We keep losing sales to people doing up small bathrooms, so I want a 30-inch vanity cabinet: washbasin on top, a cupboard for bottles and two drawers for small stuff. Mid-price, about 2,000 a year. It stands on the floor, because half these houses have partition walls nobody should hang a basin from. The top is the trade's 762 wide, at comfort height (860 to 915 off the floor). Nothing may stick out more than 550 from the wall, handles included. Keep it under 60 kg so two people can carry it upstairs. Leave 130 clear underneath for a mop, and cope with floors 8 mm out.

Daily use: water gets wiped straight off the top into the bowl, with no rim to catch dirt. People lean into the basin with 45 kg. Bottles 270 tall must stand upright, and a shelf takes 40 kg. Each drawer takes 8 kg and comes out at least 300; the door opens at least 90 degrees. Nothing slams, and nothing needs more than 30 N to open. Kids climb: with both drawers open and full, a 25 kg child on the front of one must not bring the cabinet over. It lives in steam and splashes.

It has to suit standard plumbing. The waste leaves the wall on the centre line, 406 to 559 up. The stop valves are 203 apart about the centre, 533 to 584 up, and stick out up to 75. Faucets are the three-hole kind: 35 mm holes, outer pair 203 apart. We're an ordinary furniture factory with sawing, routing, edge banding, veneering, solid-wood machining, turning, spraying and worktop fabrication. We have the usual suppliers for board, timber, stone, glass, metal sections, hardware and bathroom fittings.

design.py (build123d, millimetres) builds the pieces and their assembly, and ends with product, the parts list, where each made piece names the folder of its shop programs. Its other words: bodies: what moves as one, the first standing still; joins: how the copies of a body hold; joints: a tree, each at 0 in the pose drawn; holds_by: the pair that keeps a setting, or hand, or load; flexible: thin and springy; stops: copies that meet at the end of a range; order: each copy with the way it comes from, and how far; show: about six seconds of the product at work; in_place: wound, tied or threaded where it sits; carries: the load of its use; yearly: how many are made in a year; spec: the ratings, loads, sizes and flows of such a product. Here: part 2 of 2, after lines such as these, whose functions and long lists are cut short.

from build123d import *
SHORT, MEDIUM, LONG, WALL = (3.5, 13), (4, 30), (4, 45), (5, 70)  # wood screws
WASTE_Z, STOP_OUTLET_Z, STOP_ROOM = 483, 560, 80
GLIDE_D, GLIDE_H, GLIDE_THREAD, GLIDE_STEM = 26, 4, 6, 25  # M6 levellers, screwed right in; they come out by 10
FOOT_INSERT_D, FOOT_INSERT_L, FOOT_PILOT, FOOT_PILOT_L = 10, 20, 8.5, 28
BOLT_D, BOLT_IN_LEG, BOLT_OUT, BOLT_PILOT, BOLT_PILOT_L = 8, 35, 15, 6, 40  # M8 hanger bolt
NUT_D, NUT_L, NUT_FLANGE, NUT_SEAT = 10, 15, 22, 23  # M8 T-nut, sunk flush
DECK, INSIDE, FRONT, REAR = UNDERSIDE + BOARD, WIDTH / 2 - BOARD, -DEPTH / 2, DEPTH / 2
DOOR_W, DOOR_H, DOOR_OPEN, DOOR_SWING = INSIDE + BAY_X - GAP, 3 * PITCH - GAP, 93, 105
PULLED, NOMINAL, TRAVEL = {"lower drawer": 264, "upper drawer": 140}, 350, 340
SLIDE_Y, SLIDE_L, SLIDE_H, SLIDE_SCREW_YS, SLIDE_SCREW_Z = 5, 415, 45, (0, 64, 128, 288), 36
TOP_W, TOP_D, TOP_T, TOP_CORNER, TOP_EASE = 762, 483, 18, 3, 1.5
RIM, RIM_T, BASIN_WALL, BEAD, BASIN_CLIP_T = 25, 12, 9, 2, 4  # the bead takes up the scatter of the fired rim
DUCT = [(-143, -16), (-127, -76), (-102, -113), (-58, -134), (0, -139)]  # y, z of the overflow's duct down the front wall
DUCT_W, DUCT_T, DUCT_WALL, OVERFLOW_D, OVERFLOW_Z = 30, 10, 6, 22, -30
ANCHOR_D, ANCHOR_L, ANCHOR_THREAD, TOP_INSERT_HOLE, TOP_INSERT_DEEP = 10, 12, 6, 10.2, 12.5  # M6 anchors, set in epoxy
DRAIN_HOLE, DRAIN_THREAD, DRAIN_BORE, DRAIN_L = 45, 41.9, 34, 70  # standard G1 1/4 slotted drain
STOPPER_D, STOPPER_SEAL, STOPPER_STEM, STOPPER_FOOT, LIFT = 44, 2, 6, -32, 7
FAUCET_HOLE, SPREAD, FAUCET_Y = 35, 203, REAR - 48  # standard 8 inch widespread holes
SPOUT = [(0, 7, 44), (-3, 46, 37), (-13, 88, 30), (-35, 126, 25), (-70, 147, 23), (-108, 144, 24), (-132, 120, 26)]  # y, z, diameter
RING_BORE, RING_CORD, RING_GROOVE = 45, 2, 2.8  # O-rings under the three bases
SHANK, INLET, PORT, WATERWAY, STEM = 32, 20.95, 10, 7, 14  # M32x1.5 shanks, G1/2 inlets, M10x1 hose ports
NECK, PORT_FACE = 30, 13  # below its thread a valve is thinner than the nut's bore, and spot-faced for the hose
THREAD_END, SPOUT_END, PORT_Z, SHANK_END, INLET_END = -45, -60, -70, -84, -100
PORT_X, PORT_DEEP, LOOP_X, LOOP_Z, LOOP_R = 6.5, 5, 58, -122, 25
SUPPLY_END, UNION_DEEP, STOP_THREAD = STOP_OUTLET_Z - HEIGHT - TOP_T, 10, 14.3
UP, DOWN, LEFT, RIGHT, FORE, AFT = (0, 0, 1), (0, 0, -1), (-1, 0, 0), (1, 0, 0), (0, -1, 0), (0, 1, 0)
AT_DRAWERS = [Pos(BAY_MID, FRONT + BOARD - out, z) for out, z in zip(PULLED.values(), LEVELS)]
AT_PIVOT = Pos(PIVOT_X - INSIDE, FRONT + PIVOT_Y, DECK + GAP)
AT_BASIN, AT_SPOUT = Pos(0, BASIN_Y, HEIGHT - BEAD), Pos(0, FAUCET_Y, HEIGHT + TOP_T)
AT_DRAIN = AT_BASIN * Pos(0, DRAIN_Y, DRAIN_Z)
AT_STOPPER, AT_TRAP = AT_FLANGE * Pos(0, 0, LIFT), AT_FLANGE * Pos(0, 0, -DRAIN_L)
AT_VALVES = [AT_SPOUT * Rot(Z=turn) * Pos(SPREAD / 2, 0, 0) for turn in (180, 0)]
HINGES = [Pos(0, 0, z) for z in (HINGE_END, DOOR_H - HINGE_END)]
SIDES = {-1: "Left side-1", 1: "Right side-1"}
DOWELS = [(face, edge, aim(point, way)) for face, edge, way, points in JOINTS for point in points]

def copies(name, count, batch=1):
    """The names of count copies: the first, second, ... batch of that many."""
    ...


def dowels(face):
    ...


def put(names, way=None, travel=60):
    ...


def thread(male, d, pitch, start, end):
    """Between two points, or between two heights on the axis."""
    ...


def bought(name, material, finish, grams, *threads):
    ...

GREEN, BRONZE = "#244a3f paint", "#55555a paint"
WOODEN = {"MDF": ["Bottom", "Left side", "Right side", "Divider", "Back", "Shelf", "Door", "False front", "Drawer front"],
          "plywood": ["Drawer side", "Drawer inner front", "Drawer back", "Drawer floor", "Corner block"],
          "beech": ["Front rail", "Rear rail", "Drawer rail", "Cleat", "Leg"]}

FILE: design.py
SCREWS = {SHORT: ["Slide", "Clip", "Plate", "Cup"], MEDIUM: ["Back", "Block", "Cleat", "Drawer front"], LONG: ["Bottom", "False front"], WALL: ["Wall"]}
VALVE, HINGE = "widespread faucet valve, quarter-turn ceramic disc, with lever", "concealed soft-close hinge, 35 mm cup, inset, with plate"
POP_UP = "push-button pop-up drain G1 1/4, slotted for an overflow"

PER_DRAWER = {"Drawer front": 1, "Drawer inner front": 1, "Drawer back": 1, "Drawer floor": 1, "Drawer side": 2, "Left runner": 1,
              "Right runner": 1, "Release clip": 2, "Clip screw": 4, "Drawer front screw": 4, "Pull": 1, "Pull screw": 2}
TAPS = {"hot lever": ["Lever-1", "Hot valve-1"], "cold lever": ["Lever-2", "Cold valve-1"]}
DOOR_IN, DOOR_OUT = (tuple(Vector(way).rotate(Axis.Z, -DOOR_OPEN)) for way in (AFT, FORE))

product = {
    "name": "Bathroom vanity cabinet",
    "yearly": 2000,
    "pieces": {
        **{name: {"folder": name.lower().replace(" ", "_"), "material": material, "finish": material if name in ("Cleat", "Corner block") else GREEN}
           for material, names in WOODEN.items() for name in names},
        "Pull": {"folder": "pull", "material": "aluminium 6063-T6", "finish": "black paint"},
        "Top": {"folder": "top", "material": "acrylic", "finish": "white plastic"},
        "Basin": bought("undermount porcelain basin 390 x 260 with overflow", "porcelain", "white enamel", 6000),
        "Silicone bead": bought("sanitary sealant", "silicone", "white rubber", 32),
        "Basin clip": bought(f"slotted undermount basin clip, {BASIN_CLIP_T} mm thick", "stainless steel 304", "stainless steel", 55),
        "Drain": bought(POP_UP, "brass", BRONZE, 300, thread(True, DRAIN_THREAD, 2.309, 0, -DRAIN_L)),
        "Stopper": bought(POP_UP, "brass", BRONZE, 60),
        "Stopper seal": bought(POP_UP, "rubber EPDM", "black rubber", 3),
        "Trap": bought("space-saving P-trap 1 1/4 inch with offset arm and G1 1/4 union", "PP", "white plastic", 110, thread(False, DRAIN_THREAD, 2.309, 0, UNION_DEEP)),
        "Flange seal": bought("flat seal for a 1 1/4 inch drain flange", "rubber EPDM", "black rubber", 3),
        "Drain gasket": bought("drain gasket 1 1/4 inch", "rubber EPDM", "black rubber", 7),
        "Drain nut": bought("drain locknut G1 1/4", "brass", "brass", 45, thread(False, DRAIN_THREAD, 2.309, 0, -10)),
        "Spout": bought("widespread faucet spout with aerator and tee", "brass", BRONZE, 700, thread(True, SHANK, 1.5, 0, SPOUT_END),
                        *[thread(False, PORT, 1, (x, 0, SPOUT_END), (x, 0, SPOUT_END + PORT_DEEP)) for x in (-PORT_X, PORT_X)]),

        **{name: bought(VALVE, "brass", BRONZE, 380, thread(True, SHANK, 1.5, 0, THREAD_END), thread(True, INLET, 1.814, INLET_END, SHANK_END - 2),
                        thread(False, PORT, 1, (-PORT_FACE, 0, PORT_Z), (PORT_DEEP - PORT_FACE, 0, PORT_Z))) for name in ("Hot valve", "Cold valve")},
        "Lever": bought(VALVE, "brass", BRONZE, 150),
        "Base ring": {"bought": f"ORING {RING_BORE}x{RING_CORD}", "material": "rubber EPDM"},
        "Faucet nut": bought("faucet back nut M32x1.5", "brass", "brass", 45, thread(False, SHANK, 1.5, 0, -10)),
        "Hose": {"flexible": True, **bought("braided faucet hose M10x1", "rubber EPDM", "stainless steel", 40,
                                            thread(True, PORT, 1, (PORT_X, 0, SPOUT_END), (PORT_X, 0, SPOUT_END + PORT_DEEP)),
                                            thread(True, PORT, 1, (SPREAD / 2 - PORT_FACE, 0, PORT_Z), (SPREAD / 2 - PORT_FACE + PORT_DEEP, 0, PORT_Z)))},
        "Supply line": {"flexible": True, **bought("braided supply line 305 long, G1/2 to 3/8 compression", "rubber EPDM", "stainless steel", 100,
                                                   thread(False, INLET, 1.814, INLET_END, INLET_END + UNION_DEEP),
                                                   thread(False, STOP_THREAD, 1.058, SUPPLY_END, SUPPLY_END - UNION_DEEP))},
        "Hinge arm": bought(HINGE, "steel", "nickel", 60),
        "Hinge cup": bought(HINGE, "steel", "nickel", 35),

        **{f"{hand} {part}": bought(f"undermount soft-close drawer slide {NOMINAL} mm, full extension, 40 kg, {hand.lower()}", "steel", "zinc steel", grams)
           for hand in ("Left", "Right") for part, grams in (("slide", 420), ("runner", 260))},
        "Release clip": bought("release clip for undermount slide", "acetal (POM)", "grey plastic", 8),
        "Bumper": {"bought": "FOOT 10x3"},
        "Dowel": bought("fluted beech dowel 8 x 30", "beech", "beech", 1),
        "Shelf pin": bought("spoon shelf support 5 mm with collar", "steel", "nickel", 3),
        "Leg nut": bought("pronged T-nut M8", "steel", "zinc steel", 8, thread(False, BOLT_D, 1.25, 0, -NUT_L)),
        "Hanger bolt": bought("hanger bolt M8 x 50", "steel", "zinc steel", 16, thread(True, BOLT_D, 1.25, 0, BOLT_OUT), thread(True, BOLT_D, -3, 0, -BOLT_IN_LEG)),
        "Foot insert": bought("screw-in insert M6 x 20", "steel", "zinc steel", 6,
                              thread(False, GLIDE_THREAD, 1, 0, FOOT_INSERT_L), thread(True, FOOT_INSERT_D, -2.5, 0, FOOT_INSERT_L)),
        "Leveller": bought("levelling glide M6 x 25 with plastic foot", "steel", "black plastic", 8, thread(True, GLIDE_THREAD, 1, 0, GLIDE_STEM)),
        "Wall plug": bought("universal wall plug 8 x 50", "PA6", "grey plastic", 2),
        "Top insert": bought("knurled bond-in sink anchor M6 x 12", "brass", "brass", 5, thread(False, ANCHOR_THREAD, 1, 0, -ANCHOR_L)),
        "Basin screw": {"bought": "ISO7045 M6x12"},
        "Pull screw": {"bought": "ISO7045 M4x25"},
        **{f"{use} screw": {"bought": f"WOOD {d}x{length}"} for (d, length), uses in SCREWS.items() for use in uses},
    },
    "bodies": {
        "case": ["Bottom-1"],
        "door": ["Door-1", "Pull-4", *copies("Pull screw", 2, 4), *copies("Hinge cup", 2), *copies("Cup screw", 4), *copies("Bumper", 2)],
        **{drawer: [copy for name, count in PER_DRAWER.items() for copy in copies(name, count, k)] for k, drawer in enumerate(PULLED, 1)},
        **{tap: parts[:1] for tap, parts in TAPS.items()},
        "stopper": ["Stopper-1", "Stopper seal-1"],
    },
    "joins": [
        *[[f"Dowel-{k}", piece, "glue"] for k, dowel in enumerate(DOWELS, 1) for piece in dowel[:2]],
        *[["Back-1", piece, "glue"] for piece in (*SIDES.values(), "Bottom-1")],
        *[[side, f"Drawer {part}-{k}", "glue"] for k in (1, 2) for side in copies("Drawer side", 2, k) for part in ("inner front", "back", "floor")],
        *[[clip, f"{hand} runner-{k}", "snap"] for k in (1, 2) for clip, hand in zip(copies("Release clip", 2, k), ("Left", "Right"))],
        # The shelf pins are only a thumb's push fit; the shelf's edges keep them in by their collars
        *[[pin, wall, "press"] for k, wall in ((1, "Left side-1"), (2, "Divider-1")) for pin in copies("Shelf pin", 3, k)],
        *[["Shelf-1", f"Shelf pin-{k}", "rests"] for k in (1, 2, 4, 5)],
        *[[nut, "Bottom-1", "press"] for nut in copies("Leg nut", 4)],  # held by its prongs, driven into the board
        *[[bumper, "Door-1", "glue"] for bumper in copies("Bumper", 2)],  # self-adhesive
        *[[insert, "Top-1", "glue"] for insert in copies("Top insert", 4)],  # epoxy
        *[["Silicone bead-1", piece, "glue"] for piece in ("Top-1", "Basin-1")],  # the bead is itself the adhesive; the clips carry the basin
        *[["Top-1", piece, "glue"] for piece in (*SIDES.values(), "Front rail-1", "Rear rail-1")],
    ],
    "joints": [
        # The hinges' springs hold the door only when it is shut or nearly so; further open it stays because its axis is upright,
        # and the stop that ends its swing is inside the hinges
        {"name": "door", "type": "hinge", "on": "case", "moves": "door", "at": tuple((AT_PIVOT * HINGES[0]).position), "axis": DOWN,
         "range": [-DOOR_OPEN, DOOR_SWING - DOOR_OPEN], "holds_by": ["Hinge cup-1", "Hinge arm-1"]},
        # The slides' closers hold a drawer shut; with both clips pressed it lifts off its runners, which stay in the case
        *[{"name": drawer, "type": "slide", "on": "case", "moves": drawer, "at": tuple(at.position), "axis": FORE, "range": [-out, TRAVEL - out]}
          for (drawer, out), at in zip(PULLED.items(), AT_DRAWERS)],
        *[{"name": tap, "type": "hinge", "on": "case", "moves": tap, "at": tuple(at.position), "axis": axis, "range": [0, 90], "holds_by": parts}
          for (tap, parts), at, axis in zip(TAPS.items(), AT_VALVES, (UP, DOWN))],
        {"name": "stopper", "type": "slide", "on": "case", "moves": "stopper", "at": tuple(AT_STOPPER.position), "axis": DOWN,
         "range": [0, LIFT], "holds_by": ["Stopper-1", "Drain-1"]},
    ],
    "stops": [
        {"joint": "door", "at": -DOOR_OPEN, "between": ["Bumper-1", "Divider-1"]},
        *[{"joint": drawer, "at": end - out, "between": [f"Left runner-{k}", f"Left slide-{k}"]}
          for k, (drawer, out) in enumerate(PULLED.items(), 1) for end in (0, TRAVEL)],
        *[{"joint": tap, "at": end, "between": parts} for tap, parts in TAPS.items() for end in (0, 90)],
        *[{"joint": "stopper", "at": end, "between": ["Stopper-1", "Drain-1"]} for end in (0, LIFT)],
    ],
    "order": [
        put(["Divider-1"]), put(dowels("Divider-1"), RIGHT), put(copies("Drawer rail", 2), RIGHT),
        put(dowels("Front rail-1"), UP), put(["Front rail-1"], UP), put(["Back-1"], AFT), put(copies("Back screw", 2), AFT),
        {"group": "right side", "steps": [put(["Right side-1"]), put(dowels("Right side-1"), LEFT), put(["Rear rail-1"], LEFT)]},
        put(["@right side"], RIGHT, 750), put(dowels("Left side-1"), LEFT), put(["Left side-1"], LEFT),
        {"group": "bottom", "steps": [put(["Bottom-1"]), put(copies("Leg nut", 4), UP), put(dowels("Bottom-1"), UP)]},
        put(["@bottom"], DOWN), put(copies("Bottom screw", 6), DOWN), put(copies("Corner block", 4), UP),
        *[put([f"Block screw-{k}" for k in ks], way) for ks, way in (((1, 4), AFT), ((2, 7), RIGHT), ((3, 6), LEFT), ((5, 8), FORE))],
        *[step for k in range(1, 5) for step in (
            {"group": f"leg {k}", "steps": [put([f"Leg-{k}"]), put([f"Hanger bolt-{k}"], UP), put([f"Foot insert-{k}"], DOWN), put([f"Leveller-{k}"], DOWN)]},
            put([f"@leg {k}"], DOWN))],
        *[step for k in (1, 2) for hand, way, batch in (("Left", RIGHT, k), ("Right", LEFT, k + 2)) for step in (
            put([f"{hand} slide-{k}", f"{hand} runner-{k}"], FORE, 500), put(copies("Slide screw", len(SLIDE_SCREW_YS), batch), way))],
        {"group": "false front", "steps": [
            put(["False front-1"]), put(copies("Cleat", 2), AFT), put(copies("False front screw", 4), AFT),
            put(["Pull-3"], FORE), put(copies("Pull screw", 2, 3), AFT)]},
        put(["@false front"], FORE, 100),
        *[{"put": copies("Cleat screw", 2, k), "path": [(x, 0, 0), (0, 80, 0), (0, 0, 250)]} for k, x in ((1, 100), (2, -100))],
        put(copies("Shelf pin", 3), RIGHT), put(copies("Shelf pin", 3, 2), LEFT), put(["Shelf-1"], FORE, 480),
        {"group": "door", "steps": [
            put(["Door-1"]), *[put([f"Hinge cup-{k}", f"Hinge arm-{k}"], DOOR_IN) for k in (1, 2)], put(copies("Cup screw", 4), DOOR_IN),
            put(copies("Bumper", 2), DOOR_IN), put(["Pull-4"], DOOR_OUT), put(copies("Pull screw", 2, 4), DOOR_IN)]},
        put(["@door"], FORE, 120), put(copies("Plate screw", 4), RIGHT),
        *[step for k, drawer in enumerate(PULLED, 1) for step in (
            {"group": drawer, "steps": [
                put([f"Drawer inner front-{k}"]), put(copies("Release clip", 2, k), AFT), put(copies("Clip screw", 4, k), AFT),
                put([f"Drawer floor-{k}"], AFT), put([f"Drawer back-{k}"], AFT),
                put([f"Drawer side-{2 * k - 1}"], LEFT), put([f"Drawer side-{2 * k}"], RIGHT),
                put([f"Drawer front-{k}"], FORE), put(copies("Drawer front screw", 4, k), AFT),
                put([f"Pull-{k}"], FORE), put(copies("Pull screw", 2, k), AFT)]},
            put([f"@{drawer}"], FORE, 400))],
        {"group": "top", "steps": [
            put(["Top-1"]), put(copies("Top insert", 4), DOWN), put(copies("Base ring", 3), UP),
            put(["Spout-1"], UP, 120), *[put(parts, UP, 120) for parts in TAPS.values()],
            put(copies("Faucet nut", 3), DOWN, 120), put(copies("Hose", 2), DOWN), {"put": ["Silicone bead-1"], "in_place": "poured"},
            put(["Basin-1"], DOWN), put(copies("Basin clip", 4), DOWN), put(copies("Basin screw", 4), DOWN),
            put(["Flange seal-1"], UP, 160), put(["Drain-1", "Stopper-1", "Stopper seal-1"], UP, 300),
            put(["Drain gasket-1"], DOWN, 100), put(["Drain nut-1"], DOWN, 100), put(copies("Supply line", 2), DOWN)]},
        put(["@top"], UP, 320), {"put": ["Trap-1"], "path": [(0, 0, -UNION_DEEP - 1), (0, 280, 0)]},
        put(copies("Wall plug", 3), AFT), put(copies("Wall screw", 2), FORE, 80),
        {"put": ["Wall screw-3"], "path": [(0, -80, 0), (0, 0, -230), (0, -475, 0), (0, 0, 550)]},  # through the upper drawer's opening
    ],
    "show": [
        {"move": {"door": -DOOR_OPEN, **{drawer: -out for drawer, out in PULLED.items()}}, "seconds": 1.5},
        {"move": {**dict.fromkeys(TAPS, 90), "stopper": LIFT}, "seconds": 1},
        {"move": {**dict.fromkeys(TAPS, 0), "upper drawer": TRAVEL - PULLED["upper drawer"]}, "seconds": 1.5},
        {"move": {"door": 0, "stopper": 0, **dict.fromkeys(PULLED, 0)}, "seconds": 2},
    ],
    # It stands on its legs. The three wall screws, in a stud, their plugs or cavity fixings, keep it from tipping when an open drawer is leant on
    "carries": [{"on": ["Shelf-1"], "newtons": 400}, {"on": ["Basin-1"], "newtons": 80}, *[{"on": [floor], "newtons": 80} for floor in copies("Drawer floor", 2)]],
    "spec": {
        "size": [TOP_W, None, None], "grams": 50000,
        "loads": [{"on": "Basin-1", "newtons": 500, "way": DOWN, "at": tuple(AT_DRAIN.position + (50, 0, 2))}],  # someone leans into the bowl
        "flows": [
            *[{"of": "water", "bar": 6, "in": tuple(at.position + (0, 0, SUPPLY_END + 2)), "out": tuple(AT_SPOUT.position + (0, *SPOUT[-1][:2])),
               "open": {tap: 90}, "shut": {tap: 0}, "bore": 6} for tap, at in zip(TAPS, AT_VALVES)],
            {"of": "water", "bar": 0, "in": tuple(AT_BASIN.position + (0, DUCT[0][0] + DUCT_T, OVERFLOW_Z)), "out": (0, REAR - 5, WASTE_Z),
             "open": {"stopper": LIFT}, "bore": 6},  # the overflow, with the stopper shut
        ],
    },
}
